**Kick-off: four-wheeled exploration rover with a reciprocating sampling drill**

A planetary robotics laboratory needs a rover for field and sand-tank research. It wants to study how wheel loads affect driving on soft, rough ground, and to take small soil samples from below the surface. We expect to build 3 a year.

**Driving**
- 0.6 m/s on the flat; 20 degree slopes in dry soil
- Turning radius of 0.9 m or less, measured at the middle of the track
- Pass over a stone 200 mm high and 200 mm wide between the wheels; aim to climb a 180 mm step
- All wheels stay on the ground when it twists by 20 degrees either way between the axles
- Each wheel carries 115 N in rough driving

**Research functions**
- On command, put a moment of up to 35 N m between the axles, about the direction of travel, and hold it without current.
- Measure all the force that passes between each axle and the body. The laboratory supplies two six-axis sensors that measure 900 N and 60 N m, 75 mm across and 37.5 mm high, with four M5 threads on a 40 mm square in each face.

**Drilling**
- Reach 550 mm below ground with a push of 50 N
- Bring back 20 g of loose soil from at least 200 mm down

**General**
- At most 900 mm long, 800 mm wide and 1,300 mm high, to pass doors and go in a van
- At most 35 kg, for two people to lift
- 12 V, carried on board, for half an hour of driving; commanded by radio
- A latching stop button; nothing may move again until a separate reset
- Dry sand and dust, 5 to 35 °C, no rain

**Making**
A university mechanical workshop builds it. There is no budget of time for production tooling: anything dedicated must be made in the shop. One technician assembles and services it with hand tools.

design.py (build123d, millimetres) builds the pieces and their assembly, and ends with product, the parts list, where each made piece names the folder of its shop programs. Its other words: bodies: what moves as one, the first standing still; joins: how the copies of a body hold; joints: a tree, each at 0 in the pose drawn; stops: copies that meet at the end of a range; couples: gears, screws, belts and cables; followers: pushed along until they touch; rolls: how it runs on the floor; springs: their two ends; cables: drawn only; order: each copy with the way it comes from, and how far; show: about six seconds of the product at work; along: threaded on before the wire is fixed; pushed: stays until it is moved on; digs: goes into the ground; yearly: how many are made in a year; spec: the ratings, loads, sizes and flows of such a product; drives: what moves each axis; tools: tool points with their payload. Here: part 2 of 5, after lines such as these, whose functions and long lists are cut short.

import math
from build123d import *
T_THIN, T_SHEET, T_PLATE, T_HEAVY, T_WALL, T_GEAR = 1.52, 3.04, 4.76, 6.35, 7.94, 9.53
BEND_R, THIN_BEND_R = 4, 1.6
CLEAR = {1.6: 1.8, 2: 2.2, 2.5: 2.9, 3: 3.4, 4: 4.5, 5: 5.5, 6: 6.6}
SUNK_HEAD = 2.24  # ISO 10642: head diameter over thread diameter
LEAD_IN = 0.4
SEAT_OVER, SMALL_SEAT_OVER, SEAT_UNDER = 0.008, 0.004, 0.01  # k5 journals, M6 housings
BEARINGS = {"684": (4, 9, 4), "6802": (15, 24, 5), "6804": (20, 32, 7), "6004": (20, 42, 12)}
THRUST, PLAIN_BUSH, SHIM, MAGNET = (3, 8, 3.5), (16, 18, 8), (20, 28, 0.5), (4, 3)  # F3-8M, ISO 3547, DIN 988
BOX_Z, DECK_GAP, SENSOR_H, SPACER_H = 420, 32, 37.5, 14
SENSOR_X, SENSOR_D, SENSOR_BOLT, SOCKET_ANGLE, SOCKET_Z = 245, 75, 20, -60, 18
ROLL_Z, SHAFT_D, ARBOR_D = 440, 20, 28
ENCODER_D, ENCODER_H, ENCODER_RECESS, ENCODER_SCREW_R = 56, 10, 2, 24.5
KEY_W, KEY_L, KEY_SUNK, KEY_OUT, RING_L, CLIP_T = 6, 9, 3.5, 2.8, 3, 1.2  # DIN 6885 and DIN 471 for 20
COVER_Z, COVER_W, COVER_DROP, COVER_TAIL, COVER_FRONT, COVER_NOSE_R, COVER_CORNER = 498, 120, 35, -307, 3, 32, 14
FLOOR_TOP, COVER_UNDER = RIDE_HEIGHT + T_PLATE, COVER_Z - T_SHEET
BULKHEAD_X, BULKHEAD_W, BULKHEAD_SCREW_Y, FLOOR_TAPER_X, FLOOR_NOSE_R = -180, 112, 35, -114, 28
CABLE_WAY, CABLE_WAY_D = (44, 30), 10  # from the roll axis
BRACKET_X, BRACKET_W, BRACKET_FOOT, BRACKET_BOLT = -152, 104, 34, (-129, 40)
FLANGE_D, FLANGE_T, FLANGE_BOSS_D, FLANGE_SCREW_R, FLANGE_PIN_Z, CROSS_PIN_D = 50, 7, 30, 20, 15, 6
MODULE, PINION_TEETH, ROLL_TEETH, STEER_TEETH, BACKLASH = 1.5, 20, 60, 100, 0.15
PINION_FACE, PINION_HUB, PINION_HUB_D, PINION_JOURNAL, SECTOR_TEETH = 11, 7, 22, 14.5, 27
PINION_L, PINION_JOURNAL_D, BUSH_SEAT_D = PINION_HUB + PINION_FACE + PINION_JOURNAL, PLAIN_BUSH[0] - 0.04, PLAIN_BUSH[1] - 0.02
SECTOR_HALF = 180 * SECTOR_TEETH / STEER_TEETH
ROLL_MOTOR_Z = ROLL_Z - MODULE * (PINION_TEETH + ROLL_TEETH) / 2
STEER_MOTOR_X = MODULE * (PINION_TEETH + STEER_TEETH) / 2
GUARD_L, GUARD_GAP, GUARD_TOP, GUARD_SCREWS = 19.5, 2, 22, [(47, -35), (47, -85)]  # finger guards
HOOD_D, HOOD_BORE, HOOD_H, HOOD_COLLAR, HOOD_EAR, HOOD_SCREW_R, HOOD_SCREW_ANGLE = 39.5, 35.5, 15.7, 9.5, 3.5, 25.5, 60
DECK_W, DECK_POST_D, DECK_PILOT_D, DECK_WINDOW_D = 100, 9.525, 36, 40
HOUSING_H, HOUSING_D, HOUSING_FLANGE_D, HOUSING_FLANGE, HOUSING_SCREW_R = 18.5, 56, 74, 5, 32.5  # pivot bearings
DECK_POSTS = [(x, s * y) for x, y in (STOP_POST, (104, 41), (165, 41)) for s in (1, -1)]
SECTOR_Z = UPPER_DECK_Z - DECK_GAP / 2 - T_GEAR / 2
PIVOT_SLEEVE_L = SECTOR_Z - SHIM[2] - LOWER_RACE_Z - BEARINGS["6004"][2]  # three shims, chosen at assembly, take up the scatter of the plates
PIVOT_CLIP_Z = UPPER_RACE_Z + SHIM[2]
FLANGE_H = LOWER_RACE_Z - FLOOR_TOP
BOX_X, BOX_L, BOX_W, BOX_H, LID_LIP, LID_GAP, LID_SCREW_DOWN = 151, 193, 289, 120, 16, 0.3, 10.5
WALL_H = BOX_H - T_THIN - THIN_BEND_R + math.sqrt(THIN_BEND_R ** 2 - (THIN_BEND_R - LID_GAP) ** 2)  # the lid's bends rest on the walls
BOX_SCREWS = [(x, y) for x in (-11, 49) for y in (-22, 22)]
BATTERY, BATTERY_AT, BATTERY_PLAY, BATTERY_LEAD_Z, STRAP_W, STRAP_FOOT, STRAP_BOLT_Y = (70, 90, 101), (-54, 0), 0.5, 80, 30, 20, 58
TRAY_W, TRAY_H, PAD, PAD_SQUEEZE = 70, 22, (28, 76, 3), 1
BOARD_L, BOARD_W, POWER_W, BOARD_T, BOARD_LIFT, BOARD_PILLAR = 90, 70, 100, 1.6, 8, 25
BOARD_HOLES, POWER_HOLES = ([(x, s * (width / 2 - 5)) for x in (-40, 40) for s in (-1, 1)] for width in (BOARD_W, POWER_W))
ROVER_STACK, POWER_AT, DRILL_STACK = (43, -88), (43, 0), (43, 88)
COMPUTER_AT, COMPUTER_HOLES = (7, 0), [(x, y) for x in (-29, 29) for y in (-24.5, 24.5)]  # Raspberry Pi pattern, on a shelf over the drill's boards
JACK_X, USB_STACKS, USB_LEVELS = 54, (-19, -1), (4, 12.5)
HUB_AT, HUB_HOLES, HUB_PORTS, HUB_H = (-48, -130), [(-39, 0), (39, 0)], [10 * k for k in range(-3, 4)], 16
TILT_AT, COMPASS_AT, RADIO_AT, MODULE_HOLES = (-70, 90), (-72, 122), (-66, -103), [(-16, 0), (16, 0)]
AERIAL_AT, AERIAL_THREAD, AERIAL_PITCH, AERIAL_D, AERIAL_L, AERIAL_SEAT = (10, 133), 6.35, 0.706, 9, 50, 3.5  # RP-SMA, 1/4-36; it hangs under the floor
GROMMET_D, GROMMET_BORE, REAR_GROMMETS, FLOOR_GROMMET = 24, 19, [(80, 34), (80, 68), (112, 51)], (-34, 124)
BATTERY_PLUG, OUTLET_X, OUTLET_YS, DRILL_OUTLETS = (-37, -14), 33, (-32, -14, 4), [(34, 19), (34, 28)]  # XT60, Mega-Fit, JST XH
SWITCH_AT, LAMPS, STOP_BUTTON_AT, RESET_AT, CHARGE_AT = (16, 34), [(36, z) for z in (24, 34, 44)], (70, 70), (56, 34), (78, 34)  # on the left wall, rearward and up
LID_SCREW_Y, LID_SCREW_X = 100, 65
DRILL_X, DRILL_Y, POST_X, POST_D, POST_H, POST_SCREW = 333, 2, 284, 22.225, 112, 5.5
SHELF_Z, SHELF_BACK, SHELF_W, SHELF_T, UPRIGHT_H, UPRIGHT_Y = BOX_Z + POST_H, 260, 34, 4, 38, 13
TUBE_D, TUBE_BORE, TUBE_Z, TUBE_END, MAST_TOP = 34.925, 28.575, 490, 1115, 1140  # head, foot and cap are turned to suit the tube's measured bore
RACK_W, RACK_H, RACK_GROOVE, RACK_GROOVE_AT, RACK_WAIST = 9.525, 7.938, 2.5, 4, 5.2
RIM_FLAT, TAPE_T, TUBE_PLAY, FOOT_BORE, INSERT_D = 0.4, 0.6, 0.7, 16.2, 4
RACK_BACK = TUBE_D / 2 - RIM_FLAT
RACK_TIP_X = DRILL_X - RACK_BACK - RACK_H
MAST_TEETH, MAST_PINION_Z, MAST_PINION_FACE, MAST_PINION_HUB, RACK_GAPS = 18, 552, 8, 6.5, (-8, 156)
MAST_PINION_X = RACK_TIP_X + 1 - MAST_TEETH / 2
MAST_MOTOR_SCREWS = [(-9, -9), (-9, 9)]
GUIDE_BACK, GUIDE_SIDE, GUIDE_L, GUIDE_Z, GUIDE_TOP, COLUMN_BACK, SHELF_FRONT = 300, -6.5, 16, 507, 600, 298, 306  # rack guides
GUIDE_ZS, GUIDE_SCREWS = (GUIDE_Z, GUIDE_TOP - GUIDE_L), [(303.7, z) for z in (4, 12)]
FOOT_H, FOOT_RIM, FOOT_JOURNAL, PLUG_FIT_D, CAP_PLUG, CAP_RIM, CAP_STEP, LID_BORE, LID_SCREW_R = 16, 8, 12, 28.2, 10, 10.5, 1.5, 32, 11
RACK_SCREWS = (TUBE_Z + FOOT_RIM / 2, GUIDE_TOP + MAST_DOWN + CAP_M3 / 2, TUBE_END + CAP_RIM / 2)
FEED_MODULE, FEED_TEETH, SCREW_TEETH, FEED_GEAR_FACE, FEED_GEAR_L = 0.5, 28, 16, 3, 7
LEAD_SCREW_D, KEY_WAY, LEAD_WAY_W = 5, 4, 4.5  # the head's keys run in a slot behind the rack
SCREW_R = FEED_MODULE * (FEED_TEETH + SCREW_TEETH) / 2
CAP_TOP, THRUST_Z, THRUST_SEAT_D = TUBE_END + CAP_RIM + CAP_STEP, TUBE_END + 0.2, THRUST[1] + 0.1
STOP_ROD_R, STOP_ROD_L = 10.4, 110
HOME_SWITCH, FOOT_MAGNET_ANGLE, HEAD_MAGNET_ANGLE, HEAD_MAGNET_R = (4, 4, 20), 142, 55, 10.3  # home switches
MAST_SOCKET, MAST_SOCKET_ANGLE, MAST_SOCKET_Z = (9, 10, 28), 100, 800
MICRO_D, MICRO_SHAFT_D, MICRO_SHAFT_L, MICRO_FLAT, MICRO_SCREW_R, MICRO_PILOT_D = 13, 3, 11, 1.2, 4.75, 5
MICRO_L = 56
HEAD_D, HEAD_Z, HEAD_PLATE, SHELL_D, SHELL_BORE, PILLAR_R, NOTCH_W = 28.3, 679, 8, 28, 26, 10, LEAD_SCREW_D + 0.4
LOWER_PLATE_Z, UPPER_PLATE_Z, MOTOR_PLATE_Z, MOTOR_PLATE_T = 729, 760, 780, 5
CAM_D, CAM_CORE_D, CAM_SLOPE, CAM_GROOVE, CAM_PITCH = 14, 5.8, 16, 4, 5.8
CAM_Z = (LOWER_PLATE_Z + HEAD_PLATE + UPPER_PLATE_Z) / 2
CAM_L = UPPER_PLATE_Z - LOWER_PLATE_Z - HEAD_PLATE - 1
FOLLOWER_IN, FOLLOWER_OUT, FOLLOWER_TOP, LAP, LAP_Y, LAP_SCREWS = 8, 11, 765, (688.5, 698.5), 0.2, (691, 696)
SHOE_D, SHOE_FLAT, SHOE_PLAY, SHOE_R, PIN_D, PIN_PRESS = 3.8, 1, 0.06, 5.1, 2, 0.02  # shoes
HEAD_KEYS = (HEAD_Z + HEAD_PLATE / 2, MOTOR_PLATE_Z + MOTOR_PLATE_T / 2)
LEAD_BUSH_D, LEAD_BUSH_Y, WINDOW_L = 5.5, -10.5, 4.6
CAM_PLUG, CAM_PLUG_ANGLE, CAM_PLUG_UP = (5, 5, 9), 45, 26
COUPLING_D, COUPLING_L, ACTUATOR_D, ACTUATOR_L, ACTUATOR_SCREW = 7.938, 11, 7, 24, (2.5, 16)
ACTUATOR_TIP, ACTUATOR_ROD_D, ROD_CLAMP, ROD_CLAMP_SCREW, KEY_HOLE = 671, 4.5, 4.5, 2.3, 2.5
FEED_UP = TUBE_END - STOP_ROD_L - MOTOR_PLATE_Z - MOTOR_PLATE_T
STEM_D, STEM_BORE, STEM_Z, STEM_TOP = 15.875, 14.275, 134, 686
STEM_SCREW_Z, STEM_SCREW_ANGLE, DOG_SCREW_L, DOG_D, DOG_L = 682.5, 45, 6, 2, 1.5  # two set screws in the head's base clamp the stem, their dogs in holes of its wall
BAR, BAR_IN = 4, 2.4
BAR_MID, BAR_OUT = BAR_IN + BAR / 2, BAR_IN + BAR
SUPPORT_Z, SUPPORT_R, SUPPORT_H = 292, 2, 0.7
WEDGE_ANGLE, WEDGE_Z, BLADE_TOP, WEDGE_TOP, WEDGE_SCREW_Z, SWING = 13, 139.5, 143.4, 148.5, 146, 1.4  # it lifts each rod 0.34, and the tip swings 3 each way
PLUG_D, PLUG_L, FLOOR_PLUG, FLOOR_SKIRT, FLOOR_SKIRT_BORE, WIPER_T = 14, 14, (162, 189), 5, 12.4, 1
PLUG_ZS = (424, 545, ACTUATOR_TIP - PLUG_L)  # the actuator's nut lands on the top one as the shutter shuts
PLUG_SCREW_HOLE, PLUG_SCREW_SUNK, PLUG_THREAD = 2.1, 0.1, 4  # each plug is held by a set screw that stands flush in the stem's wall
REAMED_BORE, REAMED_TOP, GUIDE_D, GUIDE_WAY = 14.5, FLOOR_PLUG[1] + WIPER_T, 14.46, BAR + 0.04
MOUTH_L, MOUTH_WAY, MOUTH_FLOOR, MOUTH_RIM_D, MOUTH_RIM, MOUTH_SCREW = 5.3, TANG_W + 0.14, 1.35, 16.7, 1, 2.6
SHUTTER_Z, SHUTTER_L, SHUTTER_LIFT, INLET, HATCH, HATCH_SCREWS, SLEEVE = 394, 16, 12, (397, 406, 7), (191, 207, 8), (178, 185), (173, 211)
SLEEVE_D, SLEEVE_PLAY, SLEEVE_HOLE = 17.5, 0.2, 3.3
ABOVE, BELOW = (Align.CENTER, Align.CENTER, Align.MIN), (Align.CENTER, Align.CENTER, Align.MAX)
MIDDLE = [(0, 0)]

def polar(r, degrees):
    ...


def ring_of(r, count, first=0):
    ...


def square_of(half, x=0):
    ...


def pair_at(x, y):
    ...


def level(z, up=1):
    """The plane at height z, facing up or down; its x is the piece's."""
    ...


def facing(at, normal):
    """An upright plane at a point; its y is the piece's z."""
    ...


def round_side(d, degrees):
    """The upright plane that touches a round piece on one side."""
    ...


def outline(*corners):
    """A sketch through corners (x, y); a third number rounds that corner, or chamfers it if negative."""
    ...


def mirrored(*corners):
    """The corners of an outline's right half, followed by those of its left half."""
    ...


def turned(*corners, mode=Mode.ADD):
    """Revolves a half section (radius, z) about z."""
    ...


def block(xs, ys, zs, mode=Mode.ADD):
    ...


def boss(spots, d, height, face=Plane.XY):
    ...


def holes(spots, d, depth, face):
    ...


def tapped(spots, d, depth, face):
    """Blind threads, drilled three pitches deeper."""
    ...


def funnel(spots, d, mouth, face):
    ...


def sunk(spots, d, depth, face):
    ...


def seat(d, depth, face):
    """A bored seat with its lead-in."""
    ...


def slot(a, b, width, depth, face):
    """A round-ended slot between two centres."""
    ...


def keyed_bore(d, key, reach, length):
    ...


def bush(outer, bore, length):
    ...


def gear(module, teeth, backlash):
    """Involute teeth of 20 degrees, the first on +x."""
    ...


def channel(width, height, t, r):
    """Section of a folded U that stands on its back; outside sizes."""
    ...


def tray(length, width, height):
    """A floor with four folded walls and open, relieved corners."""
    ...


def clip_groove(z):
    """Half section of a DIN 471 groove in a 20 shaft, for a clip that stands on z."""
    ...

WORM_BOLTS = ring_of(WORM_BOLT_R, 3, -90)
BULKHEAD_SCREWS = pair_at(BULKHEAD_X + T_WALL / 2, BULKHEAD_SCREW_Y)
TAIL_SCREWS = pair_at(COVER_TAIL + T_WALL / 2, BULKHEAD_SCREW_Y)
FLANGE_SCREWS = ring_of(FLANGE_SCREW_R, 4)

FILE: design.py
def make_rear_floor():
    with BuildPart() as floor:
        half, tail, nose = BULKHEAD_W / 2 + 1, BULKHEAD_X - 3, FLOOR_NOSE_R
        extrude(outline((tail, -half, 2), (FLOOR_TAPER_X, -half, 40), (nose, -nose + 5, nose - 3), (nose, nose - 5, nose - 3), (FLOOR_TAPER_X, half, 40), (tail, half, 2)), T_PLATE)
        sunk([*BULKHEAD_SCREWS, *pair_at(*BRACKET_BOLT)], 4, T_PLATE, level(0, -1))
        holes(FLANGE_SCREWS, CLEAR[4], T_PLATE, level(T_PLATE))
    return floor.part


def make_rear_cover():
    with BuildPart() as cover:
        tail, zone = COVER_TAIL - 3, BEND_R + T_SHEET
        extrude(Plane((tail, 0, 0), (0, -1, 0), (1, 0, 0)) * channel(COVER_W, COVER_DROP, T_SHEET, BEND_R), COVER_FRONT - tail)
        fillet(cover.edges().filter_by(Axis.Y).group_by(Axis.Z)[0], COVER_CORNER)
        half = COVER_W / 2 - zone - 2
        extrude(outline((COVER_FRONT, -half), (COVER_NOSE_R, -14, 20), (COVER_NOSE_R, 14, 20), (COVER_FRONT, half)), -T_SHEET)
        holes([*TAIL_SCREWS, *BULKHEAD_SCREWS, *pair_at(*BRACKET_BOLT), *FLANGE_SCREWS], CLEAR[4], T_SHEET, level(0))
        holes(MIDDLE, 12, T_SHEET, level(0))
    return cover.part


def make_motor_bracket():
    """Lies on its web, about the motor's output; y is up on the rover, and z forward."""
    with BuildPart() as bracket:
        top, bottom = COVER_UNDER - ROLL_MOTOR_Z, FLOOR_TOP - ROLL_MOTOR_Z
        extrude(Plane.YZ * Pos((top + bottom) / 2, 0) * channel(top - bottom, BRACKET_FOOT, T_SHEET, BEND_R), BRACKET_W / 2, both=True)
        block((-20, 20), (bottom, bottom + T_SHEET), (BRACKET_FOOT / 2, BRACKET_FOOT), Mode.SUBTRACT)  # leaves two feet
        holes(WORM_BOLTS, CLEAR[6], T_SHEET, level(T_SHEET))
        holes(MIDDLE, 16, T_SHEET, level(T_SHEET))
        holes(mirrored((CABLE_WAY[0], ROLL_Z - ROLL_MOTOR_Z + CABLE_WAY[1])), CABLE_WAY_D - 1, T_SHEET, level(T_SHEET))
        holes(mirrored(*[(x, ROLL_Z - ROLL_MOTOR_Z + y) for x, y in GUARD_SCREWS]), CLEAR[3], T_SHEET, level(T_SHEET))
        for y, way in ((top, 1), (bottom, -1)):
            holes([(s * BRACKET_BOLT[1], BRACKET_BOLT[0] - BRACKET_X) for s in (1, -1)], CLEAR[4], T_SHEET, facing((0, y, 0), (0, way, 0)))
    return bracket.part


def make_gear_guard():
    """Shuts one side of the gap in which the bogie's gears run."""
    with BuildPart() as guard:
        outer, inner, bottom = BRACKET_W / 2, MODULE * (ROLL_TEETH + 2) / 2 + GUARD_GAP, FLOOR_TOP + 1 - ROLL_Z
        x, y = GUARD_SCREWS[0]
        extrude(outline((outer, bottom), (outer, GUARD_TOP, 1), (inner, GUARD_TOP, 1), (inner, y + 15, 10), (2 * x - outer, y + 5, 5), (2 * x - outer, bottom)), GUARD_L)
        holes(GUARD_SCREWS, 2.2, GUARD_L, level(GUARD_L))
    return guard.part


# ======== steering pivot and front body

def make_pivot_flange():
    with BuildPart() as flange:
        r = SHAFT_D / 2 + 0.015
        turned((r, 0, -LEAD_IN), (FLANGE_D / 2, 0, -LEAD_IN), (FLANGE_D / 2, FLANGE_T, -LEAD_IN), (FLANGE_BOSS_D / 2, FLANGE_T, 1), (FLANGE_BOSS_D / 2, FLANGE_H - 2), (13, FLANGE_H), (r, FLANGE_H, -LEAD_IN))
        holes(FLANGE_SCREWS, 4, FLANGE_T, level(FLANGE_T))
        holes([(0, FLANGE_PIN_Z)], CROSS_PIN_D - 0.02, FLANGE_BOSS_D, facing((0, -FLANGE_BOSS_D / 2, 0), (0, -1, 0)))
    return flange.part


PIVOT_KEY_Z = SECTOR_Z + T_GEAR / 2 - FLOOR_TOP
PIVOT_L = COVER_UNDER - FLOOR_TOP


def make_pivot_shaft():
    with BuildPart() as shaft:
        r = SHAFT_D / 2 + SEAT_OVER / 2
        turned((0, 0.5), (r, 0.5, -0.5), *clip_groove(PIVOT_CLIP_Z - FLOOR_TOP), (r, PIVOT_L - 0.5, -0.5), (0, PIVOT_L - 0.5))
        for s in (1, -1):
            slot((0, PIVOT_KEY_Z - KEY_L / 2), (0, PIVOT_KEY_Z + KEY_L / 2), KEY_W, KEY_SUNK + 1, facing((s * (SHAFT_D / 2 + 1), 0, 0), (s, 0, 0)))
        holes([(0, FLANGE_PIN_Z), (0, PIVOT_L - FLANGE_PIN_Z)], CROSS_PIN_D, 2 * r, facing((0, -r, 0), (0, -1, 0)))
    return shaft.part


def make_pivot_sleeve():
    with BuildPart() as sleeve:
        bush(25.4, SHAFT_D + 0.1, PIVOT_SLEEVE_L)
    return sleeve.part


HOUSING_SCREWS = ring_of(HOUSING_SCREW_R, 4, 45)


def make_pivot_housing():
    with BuildPart() as housing:
        r, floor, spigot = (BEARINGS["6004"][1] - SEAT_UNDER) / 2, HOUSING_H - BEARINGS["6004"][2], DECK_PILOT_D / 2 - 0.025
        turned((14.5, -3), (spigot, -3, -LEAD_IN), (spigot, 0), (HOUSING_FLANGE_D / 2, 0, -LEAD_IN), (HOUSING_FLANGE_D / 2, HOUSING_FLANGE, -LEAD_IN), (HOUSING_D / 2, HOUSING_FLANGE),
               (HOUSING_D / 2, HOUSING_H, -LEAD_IN), (r, HOUSING_H, -LEAD_IN), (r, floor), (r - 2.5, floor), (r - 2.5, floor - 1), (14.5, floor - 1))
        holes(HOUSING_SCREWS, CLEAR[4], HOUSING_FLANGE, level(HOUSING_FLANGE))
        tapped(ring_of(ENCODER_SCREW_R, 2), 3, 7.5, level(HOUSING_H))
    return housing.part


def sector_shape(radius):
    with BuildSketch() as sketch:
        Circle(radius)
        add(outline((0, 0), polar(3 * radius, -SECTOR_HALF), polar(3 * radius, SECTOR_HALF)), mode=Mode.INTERSECT)
        Circle(21)
        fillet([v for v in sketch.vertices() if abs(math.hypot(v.X, v.Y) - 21) < 0.01 and v.X > 0 and abs(v.Y) > 1], 6)
        add(outline((32, -9, 4), polar(58, -30) + (5,), (62, 0, 40), polar(58, 30) + (5,), (32, 9, 4)), mode=Mode.SUBTRACT)
    return sketch.sketch


def make_steering_sector():
    with BuildPart() as sector:
        extrude(gear(MODULE, STEER_TEETH, BACKLASH), T_GEAR)
        extrude(sector_shape(MODULE * STEER_TEETH), T_GEAR, mode=Mode.INTERSECT)
        keyed_bore(SHAFT_D + 0.03, KEY_W, SHAFT_D / 2 + KEY_OUT, T_GEAR)
        block((-SHAFT_D / 2 - KEY_OUT, 0), (-KEY_W / 2, KEY_W / 2), (0, T_GEAR), Mode.SUBTRACT)  # the second key
    return sector.part


HOOD_SCREWS = [polar(HOOD_SCREW_R, s * HOOD_SCREW_ANGLE) for s in (1, -1)]


def make_pinion_hood():
    """One on each deck: together they shut in the steering pinion, and leave a slot for the sector."""
    with BuildPart() as hood:
        boss(MIDDLE, HOOD_D, HOOD_H)
        with BuildSketch():
            for at in HOOD_SCREWS:
                SlotCenterPoint((at[0] / 2, at[1] / 2), at, 9)
        extrude(amount=HOOD_EAR)
        holes(MIDDLE, HOOD_BORE, HOOD_H, level(HOOD_H))
        holes([(-STEER_MOTOR_X, 0)], MODULE * (STEER_TEETH + 2) + 2 * GUARD_GAP, HOOD_H - HOOD_COLLAR, level(HOOD_H))
        holes([(0, PINION_HUB)], 4, HOOD_D - HOOD_BORE, facing((HOOD_D / 2, 0, 0), (1, 0, 0)))  # for the key of the pinion's set screw
        holes(HOOD_SCREWS, CLEAR[3], HOOD_EAR, level(HOOD_EAR))
    return hood.part


SENSOR_POSTS = square_of(SENSOR_BOLT, SENSOR_X)
POST_SCREWS = [(POST_X - POST_SCREW, 0), (POST_X + POST_SCREW, 0)]


def deck():
    with BuildSketch() as sketch:
        SlotCenterPoint((SENSOR_X / 2, 0), (0, 0), DECK_W)
    extrude(sketch.sketch, T_PLATE)
    holes(HOUSING_SCREWS, 4, T_PLATE, level(T_PLATE))
    holes([(STEER_MOTOR_X + x, y) for x, y in HOOD_SCREWS], 3, T_PLATE, level(T_PLATE))


def make_lower_deck():
    with BuildPart() as lower:
        deck()
        seat(DECK_PILOT_D, T_PLATE, level(0, -1))
        holes([*DECK_POSTS, *SENSOR_POSTS], CLEAR[5], T_PLATE, level(T_PLATE))
        holes([(STEER_MOTOR_X - y, x) for x, y in WORM_BOLTS], CLEAR[6], T_PLATE, level(T_PLATE))
        holes([(STEER_MOTOR_X, 0)], 16, T_PLATE, level(T_PLATE))
        holes([(SENSOR_X, 0), (170, 0)], DECK_WINDOW_D, T_PLATE, level(T_PLATE))
    return lower.part


def make_upper_deck():
    with BuildPart() as upper:
        deck()
        seat(DECK_PILOT_D, T_PLATE, level(T_PLATE))
        sunk([*DECK_POSTS, *SENSOR_POSTS], 5, T_PLATE, level(T_PLATE))
        holes([(BOX_X + x, y) for x, y in BOX_SCREWS], 4, T_PLATE, level(T_PLATE))
        holes(POST_SCREWS, CLEAR[4], T_PLATE, level(T_PLATE))
        holes([(STEER_MOTOR_X, 0)], BUSH_SEAT_D, T_PLATE, level(T_PLATE))
        holes([(170, 0)], DECK_WINDOW_D, T_PLATE, level(T_PLATE))
    return upper.part


def make_deck_post():
    with BuildPart() as post:
        bush(DECK_POST_D, 5.3, DECK_GAP)
    return post.part


# ======== electronics box

shifted = lambda at, spots: [(at[0] + x, at[1] + y) for x, y in spots]
BOARD_STANDOFFS = [*shifted(ROVER_STACK, BOARD_HOLES), *shifted(POWER_AT, POWER_HOLES), *shifted(DRILL_STACK, BOARD_HOLES),
                   *shifted(TILT_AT, MODULE_HOLES), *shifted(COMPASS_AT, MODULE_HOLES), *shifted(RADIO_AT, MODULE_HOLES), *shifted(HUB_AT, HUB_HOLES)]
STRAP_BOLTS = pair_at(BATTERY_AT[0], STRAP_BOLT_Y)
REAR_WALL = facing((-BOX_L / 2, 0, 0), (-1, 0, 0))
RIGHT_WALL = facing((0, -BOX_W / 2, 0), (0, -1, 0))
LEFT_WALL = facing((0, BOX_W / 2, 0), (0, 1, 0))
LID_SCREWS = [(wall, [(s * at, BOX_H - LID_SCREW_DOWN) for s in (1, -1)]) for wall, at in ((REAR_WALL, LID_SCREW_Y), (LEFT_WALL, LID_SCREW_X))]
CLINCH_D, LID_OUTSET = 4.2, T_THIN + LID_GAP


def make_box():
    with BuildPart() as box:
        tray(BOX_L, BOX_W, WALL_H)
        floor = level(T_THIN)
        holes([*BOX_SCREWS, *STRAP_BOLTS], CLEAR[4], T_THIN, floor)
        holes(BOARD_STANDOFFS, CLINCH_D, T_THIN, floor)
        holes([FLOOR_GROMMET], GROMMET_D, T_THIN, floor)
        holes([AERIAL_AT], 6.5, T_THIN, floor)
        holes(REAR_GROMMETS, GROMMET_D, T_THIN, REAR_WALL)
        holes([SWITCH_AT], 6.2, T_THIN, LEFT_WALL)
        holes(LAMPS, 5.1, T_THIN, LEFT_WALL)
        holes([RESET_AT], 7.2, T_THIN, LEFT_WALL)
        holes([CHARGE_AT], 8.2, T_THIN, LEFT_WALL)
        holes([STOP_BUTTON_AT], 22.3, T_THIN, LEFT_WALL)  # IEC 60947 cut-out
        for wall, spots in LID_SCREWS:
            holes(spots, CLINCH_D, T_THIN, wall)
    return box.part


def make_lid():
    """Lies on its back; its rim goes over the box's walls and gives the fingers an edge all round."""
    with BuildPart() as lid:
        tray(BOX_L + 2 * LID_OUTSET, BOX_W + 2 * LID_OUTSET, LID_LIP)
        for wall, at in ((REAR_WALL, LID_SCREW_Y), (RIGHT_WALL, LID_SCREW_X)):
            holes([(s * at, LID_SCREW_DOWN) for s in (1, -1)], CLEAR[3], T_THIN, wall.offset(LID_OUTSET))
    return lid.part


STRAP_HALF, STRAP_H = BATTERY[1] / 2 + BATTERY_PLAY, BATTERY[2] + PAD[2] - PAD_SQUEEZE


def make_battery_tray():
    """Its ends hold the battery fore and aft; the strap's bolts go through its ears."""
    with BuildPart() as plate:
        extrude(Plane.XZ * channel(BATTERY[0] + 2 * (BATTERY_PLAY + T_THIN), TRAY_H, T_THIN, THIN_BEND_R), TRAY_W / 2, both=True)
        Box(STRAP_W, 2 * (STRAP_HALF + STRAP_FOOT), T_THIN, align=ABOVE)
        holes(pair_at(0, STRAP_BOLT_Y), CLEAR[4], T_THIN, level(T_THIN))
    return plate.part


def make_battery_pad():
    """Drawn at its free thickness."""
    with BuildPart() as pad:
        Box(*PAD, align=BELOW)
    return pad.part


def make_battery_strap():
    with BuildPart() as strap:
        half, top, r, t = STRAP_HALF, STRAP_H, THIN_BEND_R, T_THIN
        section = outline(*mirrored((half, top, r), (half, 0, r + t), (half + STRAP_FOOT, 0), (half + STRAP_FOOT, t), (half + t, t, r), (half + t, top + t, r + t)))
        extrude(Plane.YZ * section, STRAP_W / 2, both=True)
        holes(pair_at(0, STRAP_BOLT_Y), CLEAR[4], t, level(t))
    return strap.part


def make_battery():
    with BuildPart() as battery:
        Box(*BATTERY, align=ABOVE)
        fillet(battery.edges(), 3)
        boss([(BATTERY_PLUG[1], BATTERY_LEAD_Z)], 16, 4, facing((BATTERY[0] / 2, 0, 0), (1, 0, 0)))  # gland of its two leads
    return battery.part


def bare_board(width=BOARD_W, spots=BOARD_HOLES, thickness=BOARD_T):
    with BuildSketch() as sketch:
        RectangleRounded(BOARD_L, width, 3)
    extrude(sketch.sketch, thickness)
    holes(spots, 3.2, thickness, level(thickness))


def make_motor_board():
    with BuildPart() as board:
        bare_board()
    return board.part


def make_drill_board():
    """The motor board's layout, with shunts that suit the drill's small motors."""
    return make_motor_board()


def make_power_board():
    with BuildPart() as board:
        bare_board(POWER_W, POWER_HOLES)
        holes([(OUTLET_X + s * 8, y - 3) for y in OUTLET_YS for s in (1, -1)], 3, BOARD_T, level(BOARD_T))  # pegs of the Mega-Fit headers
    return board.part


def make_computer_shelf():
    with BuildPart() as shelf:
        bare_board(thickness=T_THIN)
        holes(shifted(COMPUTER_AT, COMPUTER_HOLES), CLINCH_D, T_THIN, level(T_THIN))
    return shelf.part


def make_usb_hub():
    """Its ports look up."""
    with BuildPart() as hub:
        block((-43, 43), (-11, 11), (0, BOARD_T))
        block((-35, 35), (-11, 11), (BOARD_T, HUB_H))
        with Locations(*[(x, 0, HUB_H) for x in HUB_PORTS]):
            Box(5.1, 12.5, 9, align=BELOW, mode=Mode.SUBTRACT)  # USB-A
        holes(HUB_HOLES, 3.2, BOARD_T, level(BOARD_T))
    return hub.part


def make_computer():
    with BuildPart() as computer:
        block((-32.5, 52.5), (-28, 28), (0, BOARD_T))
        holes(COMPUTER_HOLES, 2.7, BOARD_T, level(BOARD_T))
        for y in USB_STACKS:
            block((35, JACK_X), (y - 7, y + 7), (BOARD_T, BOARD_T + 16))
            with Locations(*[(JACK_X - 4.5, y, BOARD_T + z) for z in USB_LEVELS]):
                Box(9, 12.5, 5.1, mode=Mode.SUBTRACT)  # USB-A
        block((35, JACK_X), (10, 26), (BOARD_T, BOARD_T + 13.5))  # Ethernet
        block((-25, 25), (22, 27), (BOARD_T, BOARD_T + 8.5))  # pin header
        block((-11, 4), (-3, 12), (BOARD_T, BOARD_T + 8))  # processor with its heat sink
    return computer.part


def sensor_module(width, body, height):
    block((-20, 20), (-width / 2, width / 2), (0, BOARD_T))
    block((-body / 2, body / 2), (-width / 2, width / 2), (BOARD_T, height))
    holes(MODULE_HOLES, 3.2, BOARD_T, level(BOARD_T))


def make_inclinometer():
    with BuildPart() as module:
        sensor_module(30, 24, 14)
    return module.part


def make_compass():
    with BuildPart() as module:
        sensor_module(18, 16, 6)
    return module.part


def make_radio():
    with BuildPart() as module:
        sensor_module(18, 24, 6)
    return module.part


def make_aerial_socket():
    """Its bush points along z, from the outside of the wall."""
    with BuildPart() as jack:
        turned((0, -11), (1.6, -11), (1.6, -T_THIN), (AERIAL_THREAD / 2, -T_THIN), (AERIAL_THREAD / 2, 9.5, -0.4), (0, 9.5))
        with BuildSketch(level(-T_THIN)):
            RegularPolygon(4, 6, major_radius=False)
        extrude(amount=-2)
    return jack.part


def make_aerial():
    with BuildPart() as aerial:
        r = AERIAL_D / 2
        turned((AERIAL_THREAD / 2, 0), (r, 0, -0.4), (r, 12), (r - 1, AERIAL_L, 2.5), (0, AERIAL_L), (0, 6), (AERIAL_THREAD / 2, 6))
    return aerial.part


def make_board_pillar():
    with BuildPart() as pillar:
        with BuildSketch():
            RegularPolygon(2.75, 6, major_radius=False)
        extrude(amount=BOARD_PILLAR)
        boss(MIDDLE, 3, 6, level(0, -1))
        holes(MIDDLE, 3, 8, level(BOARD_PILLAR))
    return pillar.part


def make_grommet(hole=GROMMET_D, bore=GROMMET_BORE, wall=T_THIN, collar=2):
    with BuildPart() as grommet:
        r, lip = hole / 2, 1.15 * hole / 2
        turned((bore / 2, collar, 0.4), (lip, collar, 0.8), (lip, 0), (r, 0), (r, -wall), (lip, -wall), (r, -wall - collar), (bore / 2, -wall - collar, 0.4))
    return grommet.part


def make_small_grommet():
    return make_grommet(CABLE_WAY_D - 1, 7, T_SHEET)


def make_long_grommet():
    return make_grommet(CABLE_WAY_D, 7.5, T_WALL, 1.2)


def make_stop_button():
    with BuildPart() as button:
        turned((0, -36), (11, -36), (11, 0), (14.5, 0), (14.5, 6), (8, 8), (8, 14), (18, 14), (18, 23, 5), (0, 24))
    return button.part


def make_stop_button_nut():
    with BuildPart() as nut:
        bush(29, 22, 6)
    return nut.part


def make_toggle_switch():
    with BuildPart() as switch:
        block((-6.5, 6.5), (-4, 4), (-13, -3))
        block((-5, 5), (-0.4, 0.4), (-18, -13))
        turned((0, -3), (4, -3), (4, -T_THIN), (3, -T_THIN), (3, 5), (1.3, 5), (1.6, 14.5, 1), (0, 14.5))
    return switch.part


def make_panel_nut(bore, across):
    with BuildPart() as nut:
        with BuildSketch():
            RegularPolygon(across / 2, 6, major_radius=False)
            Circle(bore / 2, mode=Mode.SUBTRACT)
        extrude(amount=1.8)
    return nut.part


def make_reset_button():
    with BuildPart() as button:
        turned((0, -14), (4.75, -14), (4.75, -T_THIN), (3.5, -T_THIN), (3.5, 4), (2, 4), (2, 8, 0.5), (0, 8))
        block((-3, 3), (-0.3, 0.3), (-19, -14))
    return button.part


def make_charge_socket():
    with BuildPart() as jack:
        turned((0, -13), (3.25, -13), (3.25, -8), (4, -8), (4, 0), (5, 0), (5, 2, -0.5), (2.85, 2), (2.85, -7), (1, -7), (1, 0), (0, 0))  # 5.5 x 2.1
    return jack.part


def make_lamp():
    with BuildPart() as lamp:
        turned((0, 0), (2.9, 0), (2.9, 1), (2.5, 1), (2.5, 8.6, 2.4), (0, 8.6))
        block((-1.5, 1.5), (-0.25, 0.25), (-4, 0))
    return lamp.part


# ======== drill mount and mast

def make_drill_post():
    with BuildPart() as post:
        turned((0, 0), (POST_D / 2, 0, -0.5), (POST_D / 2, POST_H, -0.5), (0, POST_H))
        tapped(ring_of(POST_SCREW, 2), 4, 13, level(POST_H))
        tapped(ring_of(POST_SCREW, 2), 4, 13, level(0, -1))
    return post.part


LIP_X = (RACK_TIP_X + RACK_GROOVE_AT + 0.05, RACK_TIP_X + RACK_GROOVE_AT + RACK_GROOVE - 0.05)
T_SLOT_W, T_SLOT_FLOOR = RACK_W + 0.5, RACK_TIP_X - 0.6


BRACKET_R = 7


def bracket_side():
    """From the top of the post."""
    back, column, front, low, high = SHELF_BACK - POST_X, COLUMN_BACK - POST_X, LIP_X[1] - POST_X, GUIDE_Z - SHELF_Z, GUIDE_TOP - SHELF_Z
    return outline((back, 0), (column, 0, BRACKET_R), (column, low), (front, low), (front, high), (column, high), (column, UPRIGHT_H, BRACKET_R), (back, UPRIGHT_H))

def make_drill_bracket():
    """An angle whose upright runs on as a column for the rack's two guides; drawn from the top of the post."""
    with BuildPart() as bracket:
        outside, wall = Plane.XZ.offset(-SHELF_W / 2), SHELF_W / 2 - UPRIGHT_Y
        extrude(outside * bracket_side(), wall, dir=(0, -1, 0))
        block((SHELF_BACK - POST_X, SHELF_FRONT - POST_X), (-SHELF_W / 2, UPRIGHT_Y), (0, SHELF_T))
        pinion = facing((MAST_PINION_X - POST_X, UPRIGHT_Y, MAST_PINION_Z - SHELF_Z), (0, -1, 0))
        holes(MIDDLE, 10, wall, pinion)
        holes(MAST_MOTOR_SCREWS, CLEAR[3], wall, pinion)
        sunk([(-x, at + z) for at in GUIDE_ZS for x, z in GUIDE_SCREWS], 3, wall, facing((-POST_X, SHELF_W / 2, -SHELF_Z), (0, 1, 0)))
        sunk(ring_of(POST_SCREW, 2), 4, SHELF_T, level(SHELF_T))
    return bracket.part


def make_rack_guide():
    """A T-slot that runs dry on the rack; x from the tips of the rack's teeth, y from its middle."""
    with BuildPart() as guide:
        with Locations((-RACK_TIP_X, 0, 0)):
            block((GUIDE_BACK, LIP_X[1]), (GUIDE_SIDE - DRILL_Y, UPRIGHT_Y - DRILL_Y), (0, GUIDE_L))
            block((T_SLOT_FLOOR, LIP_X[0]), (-T_SLOT_W / 2, T_SLOT_W / 2), (0, GUIDE_L), Mode.SUBTRACT)
            block(LIP_X, (-RACK_WAIST / 2 - 0.05, RACK_WAIST / 2 + 0.05), (0, GUIDE_L), Mode.SUBTRACT)
        tapped([(-x, z) for x, z in GUIDE_SCREWS], 3, 13, facing((-RACK_TIP_X, UPRIGHT_Y - DRILL_Y, 0), (0, 1, 0)))
    return guide.part


def on_tube(size):
    """A housing whose back fits the guide tube; x from the tube's axis."""
    block((0, TUBE_D / 2 + size[0]), (-size[1] / 2, size[1] / 2), (0, size[2]))
    holes(MIDDLE, TUBE_D, size[2], level(size[2]))


def make_mast_switch():
    with BuildPart() as switch:
        Box(*HOME_SWITCH, align=Align.MIN)
    return switch.part


def make_head_switch():
    with BuildPart() as switch:
        on_tube(HOME_SWITCH)
    return switch.part


def make_mast_socket():
    with BuildPart() as housing:
        on_tube(MAST_SOCKET)
    return housing.part


def make_mast_motor():
    """The output is z, and the mounting face z = 0; the can hangs down along -y."""
    with BuildPart() as motor:
        with BuildSketch():
            with Locations((0, -8)):
                RectangleRounded(32, 46, 3)
        extrude(amount=-25)
        boss([(0, -12.5)], 24, 43, facing((0, -31, 0), (0, -1, 0)))
        boss(MIDDLE, 9.9, 2)
        holes(MIDDLE, 6.05, 12, level(2))
        holes(MAST_MOTOR_SCREWS, 3, 6, level(0))
    return motor.part


def make_mast_motor_shaft():
    with BuildPart() as shaft:
        boss(MIDDLE, 5.98, 29, level(-10))
        block((2.5, 3), (-3, 3), (4, 19), Mode.SUBTRACT)
    return shaft.part


def screwed_gear(module, teeth, face, hub_d, hub, bore, screw):
    """A spur gear on a hub, with a set screw on +x that bears on its shaft's flat."""
    boss(MIDDLE, hub_d, hub)
    extrude(level(hub) * gear(module, teeth, module / 10), face)
    holes(MIDDLE, bore, hub + face, level(hub + face))
    holes([(0, hub / 2)], screw, hub_d / 2, facing((hub_d / 2, 0, 0), (1, 0, 0)))


def make_mast_pinion():
    with BuildPart() as pinion:
        screwed_gear(1, MAST_TEETH, MAST_PINION_FACE, 15, MAST_PINION_HUB, 6, 3)
    return pinion.part


def make_feed_gear():
    with BuildPart() as wheel:
        screwed_gear(FEED_MODULE, FEED_TEETH, FEED_GEAR_FACE, 6.5, FEED_GEAR_L - FEED_GEAR_FACE, MICRO_SHAFT_D, 2)
    return wheel.part


def make_screw_gear():
    with BuildPart() as wheel:
        screwed_gear(FEED_MODULE, SCREW_TEETH, FEED_GEAR_FACE, 6.5, FEED_GEAR_L - FEED_GEAR_FACE, MICRO_SHAFT_D, 2)
    return wheel.part


RACK_L, TUBE_START = TUBE_END + CAP_RIM - TUBE_Z, TUBE_Z + FOOT_RIM + TUBE_PLAY
TUBE_L, KEY_WAY_TOP = TUBE_END - TUBE_PLAY - TUBE_START, HEAD_KEYS[1] + FEED_UP + 2 - TUBE_START
RACK_TEETH = [MAST_PINION_Z - TUBE_Z + math.pi * (k - 0.5) for k in RACK_GAPS]


def make_rack():
    """The teeth point to -x, and their tips lie at x = 0."""
    with BuildPart() as rack:
        lean = math.tan(math.radians(20))
        mouth, root = math.pi / 4 + lean, math.pi / 4 - 1.25 * lean
        gaps = [(x, MAST_PINION_Z - TUBE_Z + math.pi * k + z) for k in range(*RACK_GAPS) for x, z in ((0, -mouth), (2.25, -root), (2.25, root), (0, mouth))]
        extrude(Plane.XZ * Face(Wire.make_polygon([(RACK_H, RACK_L), (RACK_H, 0), (0, 0), *gaps, (0, RACK_L)])), RACK_W / 2, both=True)
        for s in (1, -1):
            block((RACK_GROOVE_AT, RACK_GROOVE_AT + RACK_GROOVE), (s * RACK_WAIST / 2, s * RACK_W), (0, RACK_L), Mode.SUBTRACT)
        for z, d in zip(RACK_SCREWS, (3.2, 3, 3.2)):  # the middle screw is a stop, and has its thread here
            holes([(0, z - TUBE_Z)], d, RACK_H, facing((0, 0, 0), (-1, 0, 0)))
    return rack.part


def make_guide_tube():
    """The slot is open below, so that the head slides out with its keys; tape and rack shut it and hold its lips."""
    with BuildPart() as tube:
        bush(TUBE_D, TUBE_BORE, TUBE_L)
        block((-TUBE_D, TAPE_T - RACK_BACK), (-RACK_W, RACK_W), (0, TUBE_L), Mode.SUBTRACT)  # flat for the tape
        slot((0, -KEY_WAY), (0, KEY_WAY_TOP), KEY_WAY, TUBE_D - TUBE_BORE, facing((-TUBE_D / 2, 0, 0), (-1, 0, 0)))
    return tube.part


def make_rack_tape():
    with BuildPart() as tape:
        block((-RACK_BACK, TAPE_T - RACK_BACK), (-4.5, 4.5), (0, TUBE_L))
    return tape.part


def rack_seat(height):
    """The flat on a rim that the rack is screwed to."""
    block((-TUBE_D, -RACK_BACK), (-RACK_W, RACK_W), (0, height), Mode.SUBTRACT)
    return facing((-RACK_BACK, 0, height / 2), (-1, 0, 0))


def side_notches(length):
    """Ways for the lead screw on +y and for the leads on -y."""
    for s in (1, -1):
        slot((0, s * SCREW_R), (0, s * HEAD_D), NOTCH_W, length, level(length))


FOOT_MAGNET = facing((*polar(TUBE_D / 2, FOOT_MAGNET_ANGLE), FOOT_RIM / 2), (*polar(1, FOOT_MAGNET_ANGLE), 0))


def make_tube_foot():
    """Shuts the tube against the spoil; the lead screw's end floats in its blind hole."""
    with BuildPart() as foot:
        turned((FOOT_BORE / 2, 0, -LEAD_IN), (TUBE_D / 2, 0, -LEAD_IN), (TUBE_D / 2, FOOT_RIM), (PLUG_FIT_D / 2, FOOT_RIM), (PLUG_FIT_D / 2, FOOT_H, -LEAD_IN), (FOOT_BORE / 2, FOOT_H, -LEAD_IN))
        holes([(0, SCREW_R)], MICRO_SHAFT_D + 0.1, FOOT_JOURNAL, level(FOOT_H))
        holes(MIDDLE, INSERT_D, 6, rack_seat(FOOT_RIM))
        holes(MIDDLE, MAGNET[0] - 0.1, MAGNET[1] + 0.2, FOOT_MAGNET)
    return foot.part


def micro_motor_holes(face, thickness):
    """For a 13 mm gearmotor that lies against the far side of a plate."""
    holes(MIDDLE, MICRO_PILOT_D + 0.1, thickness, face)
    holes(ring_of(MICRO_SCREW_R, 2), CLEAR[1.6], thickness, face)
    holes(ring_of(MICRO_SCREW_R, 2), 3.3, thickness - 2.2, face)


CAP_WEB, THRUST_ROOM, LEAD_WAY = 4, THRUST_Z + THRUST[2] - TUBE_END + CAP_PLUG, CAP_PLUG + 2


def make_tube_cap():
    with BuildPart() as cap:
        top, r, step = CAP_RIM + CAP_STEP, MICRO_D / 2 + 0.25, LID_BORE / 2 - 0.025
        turned((r, -CAP_PLUG), (PLUG_FIT_D / 2, -CAP_PLUG, -LEAD_IN), (PLUG_FIT_D / 2, 0), (TUBE_D / 2, 0), (TUBE_D / 2, CAP_RIM), (step, CAP_RIM), (step, top, -0.3), (0, top), (0, top - CAP_WEB), (r, top - CAP_WEB))
        micro_motor_holes(level(top), CAP_WEB)
        holes([(0, SCREW_R)], MICRO_SHAFT_D + 0.02, top + CAP_PLUG, level(top))
        holes([(0, SCREW_R)], THRUST_SEAT_D, THRUST[2], level(top))
        under = level(-CAP_PLUG, -1)
        slot((0, 0), (0, -SCREW_R), THRUST_SEAT_D, THRUST_ROOM, under)  # room of the lower thrust bearing
        slot((0, SCREW_R + 1), (0, TUBE_D), LEAD_WAY_W, LEAD_WAY, under)  # way out for the leads
        tapped([(STOP_ROD_R, 0)], 4, CAP_PLUG, under)
        tapped(ring_of(LID_SCREW_R, 2, -35), 2, 7.5, level(top))
        tapped(MIDDLE, 3, 7, rack_seat(CAP_RIM))
    return cap.part


GEAR_LID_H = MAST_TOP - TUBE_END - CAP_RIM


def make_gear_lid():
    with BuildPart() as lid:
        turned((LID_BORE / 2, 0, -0.3), (TUBE_D / 2, 0), (TUBE_D / 2, GEAR_LID_H, -0.5), (0, GEAR_LID_H), (0, GEAR_LID_H - 2.5), (LID_BORE / 2, GEAR_LID_H - 2.5))
        sunk(ring_of(LID_SCREW_R, 2, -35), 2, 2.5, level(GEAR_LID_H))
    return lid.part


SCREW_THREAD, SCREW_END = (FOOT_H + 2, THRUST_Z - TUBE_Z), (CAP_TOP + FEED_GEAR_L - TUBE_Z, CAP_TOP + FEED_GEAR_L + 3 - TUBE_Z)


def make_lead_screw():
    """Located only at the cap, between two thrust bearings. With the head right down it buckles at 335 N, or at 170 if the cap did not hold it straight."""
    with BuildPart() as screw:
        (start, end), (neck, top), r, tip = SCREW_THREAD, SCREW_END, MICRO_SHAFT_D / 2 - 0.01, FOOT_H - FOOT_JOURNAL + 2
        turned((0, tip), (r, tip, -0.3), (r, start), (LEAD_SCREW_D / 2, start), (LEAD_SCREW_D / 2, end), (r, end), (r, neck), (1.5, neck), (1.5, top, -0.3), (0, top))
        block((MICRO_FLAT, 2), (-2, 2), (neck - FEED_GEAR_L + 0.3, neck - FEED_GEAR_FACE), Mode.SUBTRACT)
    return screw.part


def make_thrust_seat():
    """Housing washer, with the caged balls."""
    with BuildPart() as washer:
        bush(THRUST[1], THRUST[0] + 0.2, THRUST[2] - 1)
    return washer.part


def make_thrust_washer():
    with BuildPart() as washer:
        turned((THRUST[0] / 2, THRUST[2] - 1), (THRUST[1] / 2 - 0.1, THRUST[2] - 1), (THRUST[1] / 2 - 0.1, THRUST[2]), (THRUST[0] / 2, THRUST[2]))
    return washer.part


def make_micro_motor():
    with BuildPart() as motor:
        r = MICRO_D / 2
        turned((0, -MICRO_L), (r - 0.5, -MICRO_L), (r - 0.5, -MICRO_L + 6), (r - 0.2, -MICRO_L + 6), (r - 0.2, -20), (r, -20), (r, 0), (MICRO_PILOT_D / 2, 0), (MICRO_PILOT_D / 2, 1), (0, 1))
        holes(MIDDLE, MICRO_SHAFT_D + 0.03, 7, level(1))
        holes(ring_of(MICRO_SCREW_R, 2), 1.6, 3.5, level(0))
    return motor.part


def make_cam_motor():
    """With a socket on its side."""
    with BuildPart() as motor:
        add(make_micro_motor())
        with Locations((0, 0, -CAM_PLUG_UP)), PolarLocations(MICRO_D / 2 - 1 + CAM_PLUG[0] / 2, 1, -CAM_PLUG_ANGLE):
            Box(*CAM_PLUG)
    return motor.part


def make_micro_motor_shaft():
    with BuildPart() as shaft:
        boss(MIDDLE, MICRO_SHAFT_D - 0.02, MICRO_SHAFT_L + 6, level(-6))
        block((MICRO_FLAT, 2), (-2, 2), (3, MICRO_SHAFT_L), Mode.SUBTRACT)
    return shaft.part


# ======== drill head

PILLARS, STEM_SCREW_ANGLES = ring_of(PILLAR_R, 2, 135), (STEM_SCREW_ANGLE, STEM_SCREW_ANGLE + 180)


def make_head_base():
    with BuildPart() as base:
        r, depth = STEM_D / 2 + 0.025, STEM_TOP - HEAD_Z
        turned((r, 0, -0.3), (HEAD_D / 2, 0, -LEAD_IN), (HEAD_D / 2, HEAD_PLATE), (7.1, HEAD_PLATE), (7.1, depth), (r, depth))
        side_notches(HEAD_PLATE)
        holes(PILLARS, 2, HEAD_PLATE, level(HEAD_PLATE))
        for angle in STEM_SCREW_ANGLES:
            holes([(0, STEM_SCREW_Z - HEAD_Z)], 3, 7, round_side(HEAD_D, angle))
        holes([(0, HEAD_KEYS[0] - HEAD_Z)], 2, 7, round_side(HEAD_D, 180))
    return base.part


BEARING_FLOOR = HEAD_PLATE - BEARINGS["684"][2]
WINDOW_X, WINDOW_W = (FOLLOWER_IN + FOLLOWER_OUT) / 2, FOLLOWER_OUT - FOLLOWER_IN + 0.1


def cam_bearing_disc(hole):
    r, rim = (BEARINGS["684"][1] - SEAT_UNDER) / 2, SHELL_BORE / 2 - 0.1
    turned((hole / 2, 0), (rim, 0, -0.3), (rim, HEAD_PLATE, -0.3), (r, HEAD_PLATE, -0.3), (r, BEARING_FLOOR), (3.6, BEARING_FLOOR), (3.6, BEARING_FLOOR - 0.4), (hole / 2, BEARING_FLOOR - 0.4))
    side_notches(HEAD_PLATE)
    holes(ring_of(PILLAR_R, 4, 45), CLEAR[2], HEAD_PLATE, level(HEAD_PLATE))


def make_bearing_plate():
    """Under the cam: its open slots keep the followers from turning with it."""
    with BuildPart() as plate:
        cam_bearing_disc(3)
        for s in (1, -1):
            slot((s * (FOLLOWER_IN - 0.1), 0), (s * HEAD_D, 0), BAR + 0.1, HEAD_PLATE, level(HEAD_PLATE))
    return plate.part


def make_guide_plate():
    """Over the cam: its windows keep the followers' shoes in the grooves."""
    with BuildPart() as plate:
        cam_bearing_disc(6)
        for s in (1, -1):
            slot((s * WINDOW_X, -WINDOW_L / 2), (s * WINDOW_X, WINDOW_L / 2), WINDOW_W, HEAD_PLATE, level(HEAD_PLATE))
    return plate.part


def make_motor_plate():
    """Also the lead screw's nut."""
    with BuildPart() as plate:
        turned((0, 0), (HEAD_D / 2, 0), (HEAD_D / 2, MOTOR_PLATE_T, -LEAD_IN), (0, MOTOR_PLATE_T))
        micro_motor_holes(level(0, -1), MOTOR_PLATE_T)
        holes([(0, SCREW_R)], LEAD_SCREW_D, MOTOR_PLATE_T, level(MOTOR_PLATE_T))
        tapped([(0, HEAD_KEYS[1] - MOTOR_PLATE_Z)], 2, 4.8, round_side(HEAD_D, 180))
        holes([(0, LEAD_BUSH_Y)], LEAD_BUSH_D, MOTOR_PLATE_T, level(MOTOR_PLATE_T))
        holes(PILLARS, CLEAR[2], MOTOR_PLATE_T, level(MOTOR_PLATE_T))
    return plate.part


def make_lead_bush():
    with BuildPart() as sleeve:
        bush(LEAD_BUSH_D - 0.06, LEAD_WAY_W, MOTOR_PLATE_T)
    return sleeve.part


PILLAR_SPANS = [(HEAD_Z + HEAD_PLATE, LOWER_PLATE_Z), (LOWER_PLATE_Z + HEAD_PLATE, UPPER_PLATE_Z), (UPPER_PLATE_Z + HEAD_PLATE, MOTOR_PLATE_Z)]


def pillar(storey):
    with BuildPart() as sleeve:
        bush(4, CLEAR[2], PILLAR_SPANS[storey][1] - PILLAR_SPANS[storey][0])
    return sleeve.part


def make_long_pillar():
    return pillar(0)


def make_cam_pillar():
    return pillar(1)


def make_short_pillar():
    return pillar(2)


SHELL_Z, SHELL_SLIT, SHELL_KEY_HOLE = HEAD_Z + HEAD_PLATE + 0.3, 5.6, 3
SHELL_L = MOTOR_PLATE_Z - SHELL_Z


def make_head_shell():
    """It hangs under the motor plate, and lifts off with it."""
    with BuildPart() as shell:
        bush(SHELL_D, SHELL_BORE, SHELL_L)
        block((-SHELL_SLIT / 2, SHELL_SLIT / 2), (0, SHELL_D), (0, SHELL_L), Mode.SUBTRACT)  # way of the lead screw
        holes([(0, COUPLING_Z + z - SHELL_Z) for z in COUPLING_SCREWS], SHELL_KEY_HOLE, 2, round_side(SHELL_D, 0))  # for the coupling's key
    return shell.part


COUPLING_Z = MOTOR_PLATE_Z - 0.5 - COUPLING_L
CAM_END = COUPLING_Z + COUPLING_L / 2 - 0.3 - CAM_Z
CAM_FLAT = CAM_END - 5
CAM_GROOVES = (-CAM_PITCH, 0, CAM_PITCH)


CAM_JOURNAL_D = BEARINGS["684"][0] + SMALL_SEAT_OVER


def cam_blank(journal=CAM_JOURNAL_D):
    r, half, end = journal / 2, CAM_L / 2, MICRO_SHAFT_D / 2 - 0.01
    return [(0, -half - 4.3), (r, -half - 4.3, -0.3), (r, -half - 0.5), (2.7, -half - 0.5), (2.7, -half), (CAM_D / 2, -half), (CAM_D / 2, half), (2.7, half), (2.7, half + 0.5),
            (r, half + 0.5), (r, half + 5.5, -0.3), (end, half + 5.5), (end, CAM_END, -0.3), (0, CAM_END)]


def make_cam():
    """Hardened; its grooves are ground, and packed with grease."""
    with BuildPart() as cam:
        turned(*cam_blank())
        for z in CAM_GROOVES:
            with BuildSketch(level(z).rotated((CAM_SLOPE, 0, 0))):
                Circle(CAM_D)
                Circle(CAM_CORE_D / 2, mode=Mode.SUBTRACT)
            extrude(amount=CAM_GROOVE / 2, both=True, mode=Mode.SUBTRACT)
        block((MICRO_FLAT, 2), (-2, 2), (CAM_FLAT, CAM_END), Mode.SUBTRACT)
    return cam.part


COUPLING_SCREWS = (2.6, COUPLING_L - 2.6)


def make_coupling():
    with BuildPart() as coupling:
        bush(COUPLING_D, MICRO_SHAFT_D, COUPLING_L)
        holes([(0, z) for z in COUPLING_SCREWS], 2, COUPLING_D / 2, facing((COUPLING_D / 2, 0, 0), (1, 0, 0)))
    return coupling.part


def follower_side():
    lap, top = LAP[1] - LAP[0], FOLLOWER_TOP - LAP[0]
    return Plane.XZ * outline((BAR_IN, 0), (BAR_OUT, 0), (BAR_OUT, lap + 1, 4), (FOLLOWER_OUT, lap + 12, 6), (FOLLOWER_OUT, top, 1), (FOLLOWER_IN, top, 1), (FOLLOWER_IN, lap + 14, 4), (BAR_IN, lap + 1.5, 4))


def make_follower():
    """x from the drill's axis, z from the lower end of the lap."""
    with BuildPart() as follower:
        extrude(follower_side(), BAR / 2, both=True)
        block((0, FOLLOWER_OUT), (-BAR, LAP_Y), (0, LAP[1] - LAP[0] + 0.1), Mode.SUBTRACT)
        holes([(-BAR_MID, z - LAP[0]) for z in LAP_SCREWS], CLEAR[2], BAR / 2, facing((0, BAR / 2, 0), (0, 1, 0)))
        holes([(0, CAM_Z + z - LAP[0]) for z in CAM_GROOVES], PIN_D - PIN_PRESS, FOLLOWER_OUT - FOLLOWER_IN, facing((FOLLOWER_OUT, 0, 0), (1, 0, 0)))
    return follower.part


def shoe_section():
    slope = math.radians(CAM_SLOPE)
    cone = lambda d: (CAM_GROOVE - SHOE_PLAY) / 2 / math.cos(slope) - d / 2 * math.tan(slope)
    half = [(0, cone(SHOE_FLAT)), (SHOE_FLAT / 2, cone(SHOE_FLAT)), (SHOE_D / 2, cone(SHOE_D))]
    return [*[(r, -z) for r, z in half], *half[::-1]]


def make_cam_shoe():
    """Its two cones have the grooves' slope, so that a flank always lies along a line of one: 250 MPa at 50 N on a follower."""
    with BuildPart() as shoe:
        turned(*shoe_section())
        holes(MIDDLE, PIN_D - PIN_PRESS, SHOE_D, round_side(SHOE_D, 0))
    return shoe.part


def make_support_pin():
    """Bears on the stem's bore half way up the chamber."""
    with BuildPart() as pin:
        r = (PIN_D + PIN_PRESS) / 2
        with Locations((0, 0, SUPPORT_H - SUPPORT_R)):
            Sphere(SUPPORT_R)
        Cylinder(BAR / 2, SUPPORT_H + 1, align=ABOVE, mode=Mode.INTERSECT)
        turned((0, -2.8), (r, -2.8, -0.2), (r, 0), (0, 0))
    return pin.part


def make_actuator():
    """Motor and gearhead fill the case; the screw stands out below it."""
    with BuildPart() as actuator:
        r, end = ACTUATOR_SCREW[0] / 2, -ACTUATOR_L - ACTUATOR_SCREW[1]
        turned((0, end), (r, end, -0.3), (r, -ACTUATOR_L), (ACTUATOR_D / 2, -ACTUATOR_L, -0.5), (ACTUATOR_D / 2, 0), (1.5, 0), (1.5, 3.3), (0, 3.3))
    return actuator.part


def make_actuator_rod():
    """The screw's long nut; a set screw clamps the push rod in it with the shutter shut."""
    with BuildPart() as rod:
        length = LOWER_PLATE_Z - ACTUATOR_L - SHUTTER_LIFT - ACTUATOR_TIP
        boss(MIDDLE, ACTUATOR_ROD_D, length)
        holes(MIDDLE, ACTUATOR_SCREW[0] + 0.04, ACTUATOR_SCREW[1] + 0.7, level(length))
        holes(MIDDLE, 2.04, ROD_CLAMP, level(0, -1))
        holes([(0, ROD_CLAMP_SCREW)], 2, ACTUATOR_ROD_D / 2, stem_side(-ACTUATOR_ROD_D / 2))
    return rod.part


# ======== stem and bit

def stem_side(y, z=0):
    return facing((0, y, z), (0, math.copysign(1, y), 0))


FLOOR_SCREW_Z = sum(HATCH_SCREWS) / 2
PLUG_SCREWS = {1: [z + PLUG_L / 2 for z in PLUG_ZS], -1: [FLOOR_SCREW_Z]}  # heights on each side


def make_stem():
    with BuildPart() as stem:
        bush(STEM_D, STEM_BORE, STEM_TOP - STEM_Z)
        holes(MIDDLE, REAMED_BORE, REAMED_TOP - STEM_Z, level(0, -1))
        left, right = (stem_side(s * STEM_D / 2, -STEM_Z) for s in (1, -1))
        for (start, end, width), sides in ((INLET, (left, right)), (HATCH, (left,))):
            for side in sides:
                slot((0, start + width / 2), (0, end - width / 2), width, 4, side)
        holes([(0, z) for z in HATCH_SCREWS], SLEEVE_HOLE, 2, left)
        for s, side in ((1, left), (-1, right)):
            holes([(0, z) for z in (*PLUG_SCREWS[s], WEDGE_SCREW_Z, STEM_Z + MOUTH_SCREW)], PLUG_SCREW_HOLE, 2, side)
        holes([(0, ACTUATOR_TIP + ROD_CLAMP_SCREW)], KEY_HOLE, 2, right)  # for the push rod's set screw
        holes([(0, STEM_SCREW_Z - STEM_Z)], PLUG_SCREW_HOLE, STEM_D, round_side(STEM_D, STEM_SCREW_ANGLE))
    return stem.part


def make_hatch_sleeve():
    """The screwed cover over the chamber's outlet is a sleeve"""
    with BuildPart() as sleeve:
        length, bore, spots = SLEEVE[1] - SLEEVE[0], (STEM_D + SLEEVE_PLAY) / 2, [(0, z - SLEEVE[0]) for z in HATCH_SCREWS]
        turned((bore, 0), (SLEEVE_D / 2, 0, -0.4), (SLEEVE_D / 2, length, -0.4), (bore, length))
        holes(spots, SLEEVE_HOLE, 2, stem_side(SLEEVE_D / 2))
        funnel(spots, SLEEVE_HOLE, SUNK_HEAD * 2, stem_side(SLEEVE_D / 2))
    return sleeve.part


def side_slots(floor, way, zs):
    for s in (1, -1):
        block((s * floor, s * STEM_D), (-way / 2, way / 2), zs, Mode.SUBTRACT)


def slotted_plug(length):
    turned((0, 0), (PLUG_D / 2, 0, -0.3), (PLUG_D / 2, length, -0.3), (0, length))
    side_slots(BAR_IN - 0.05, BAR + 0.1, (0, length))


def member_ways(size, zs):
    for s in (1, -1):
        block((s * BAR_MID - size / 2, s * BAR_MID + size / 2), (-size / 2, size / 2), zs, Mode.SUBTRACT)
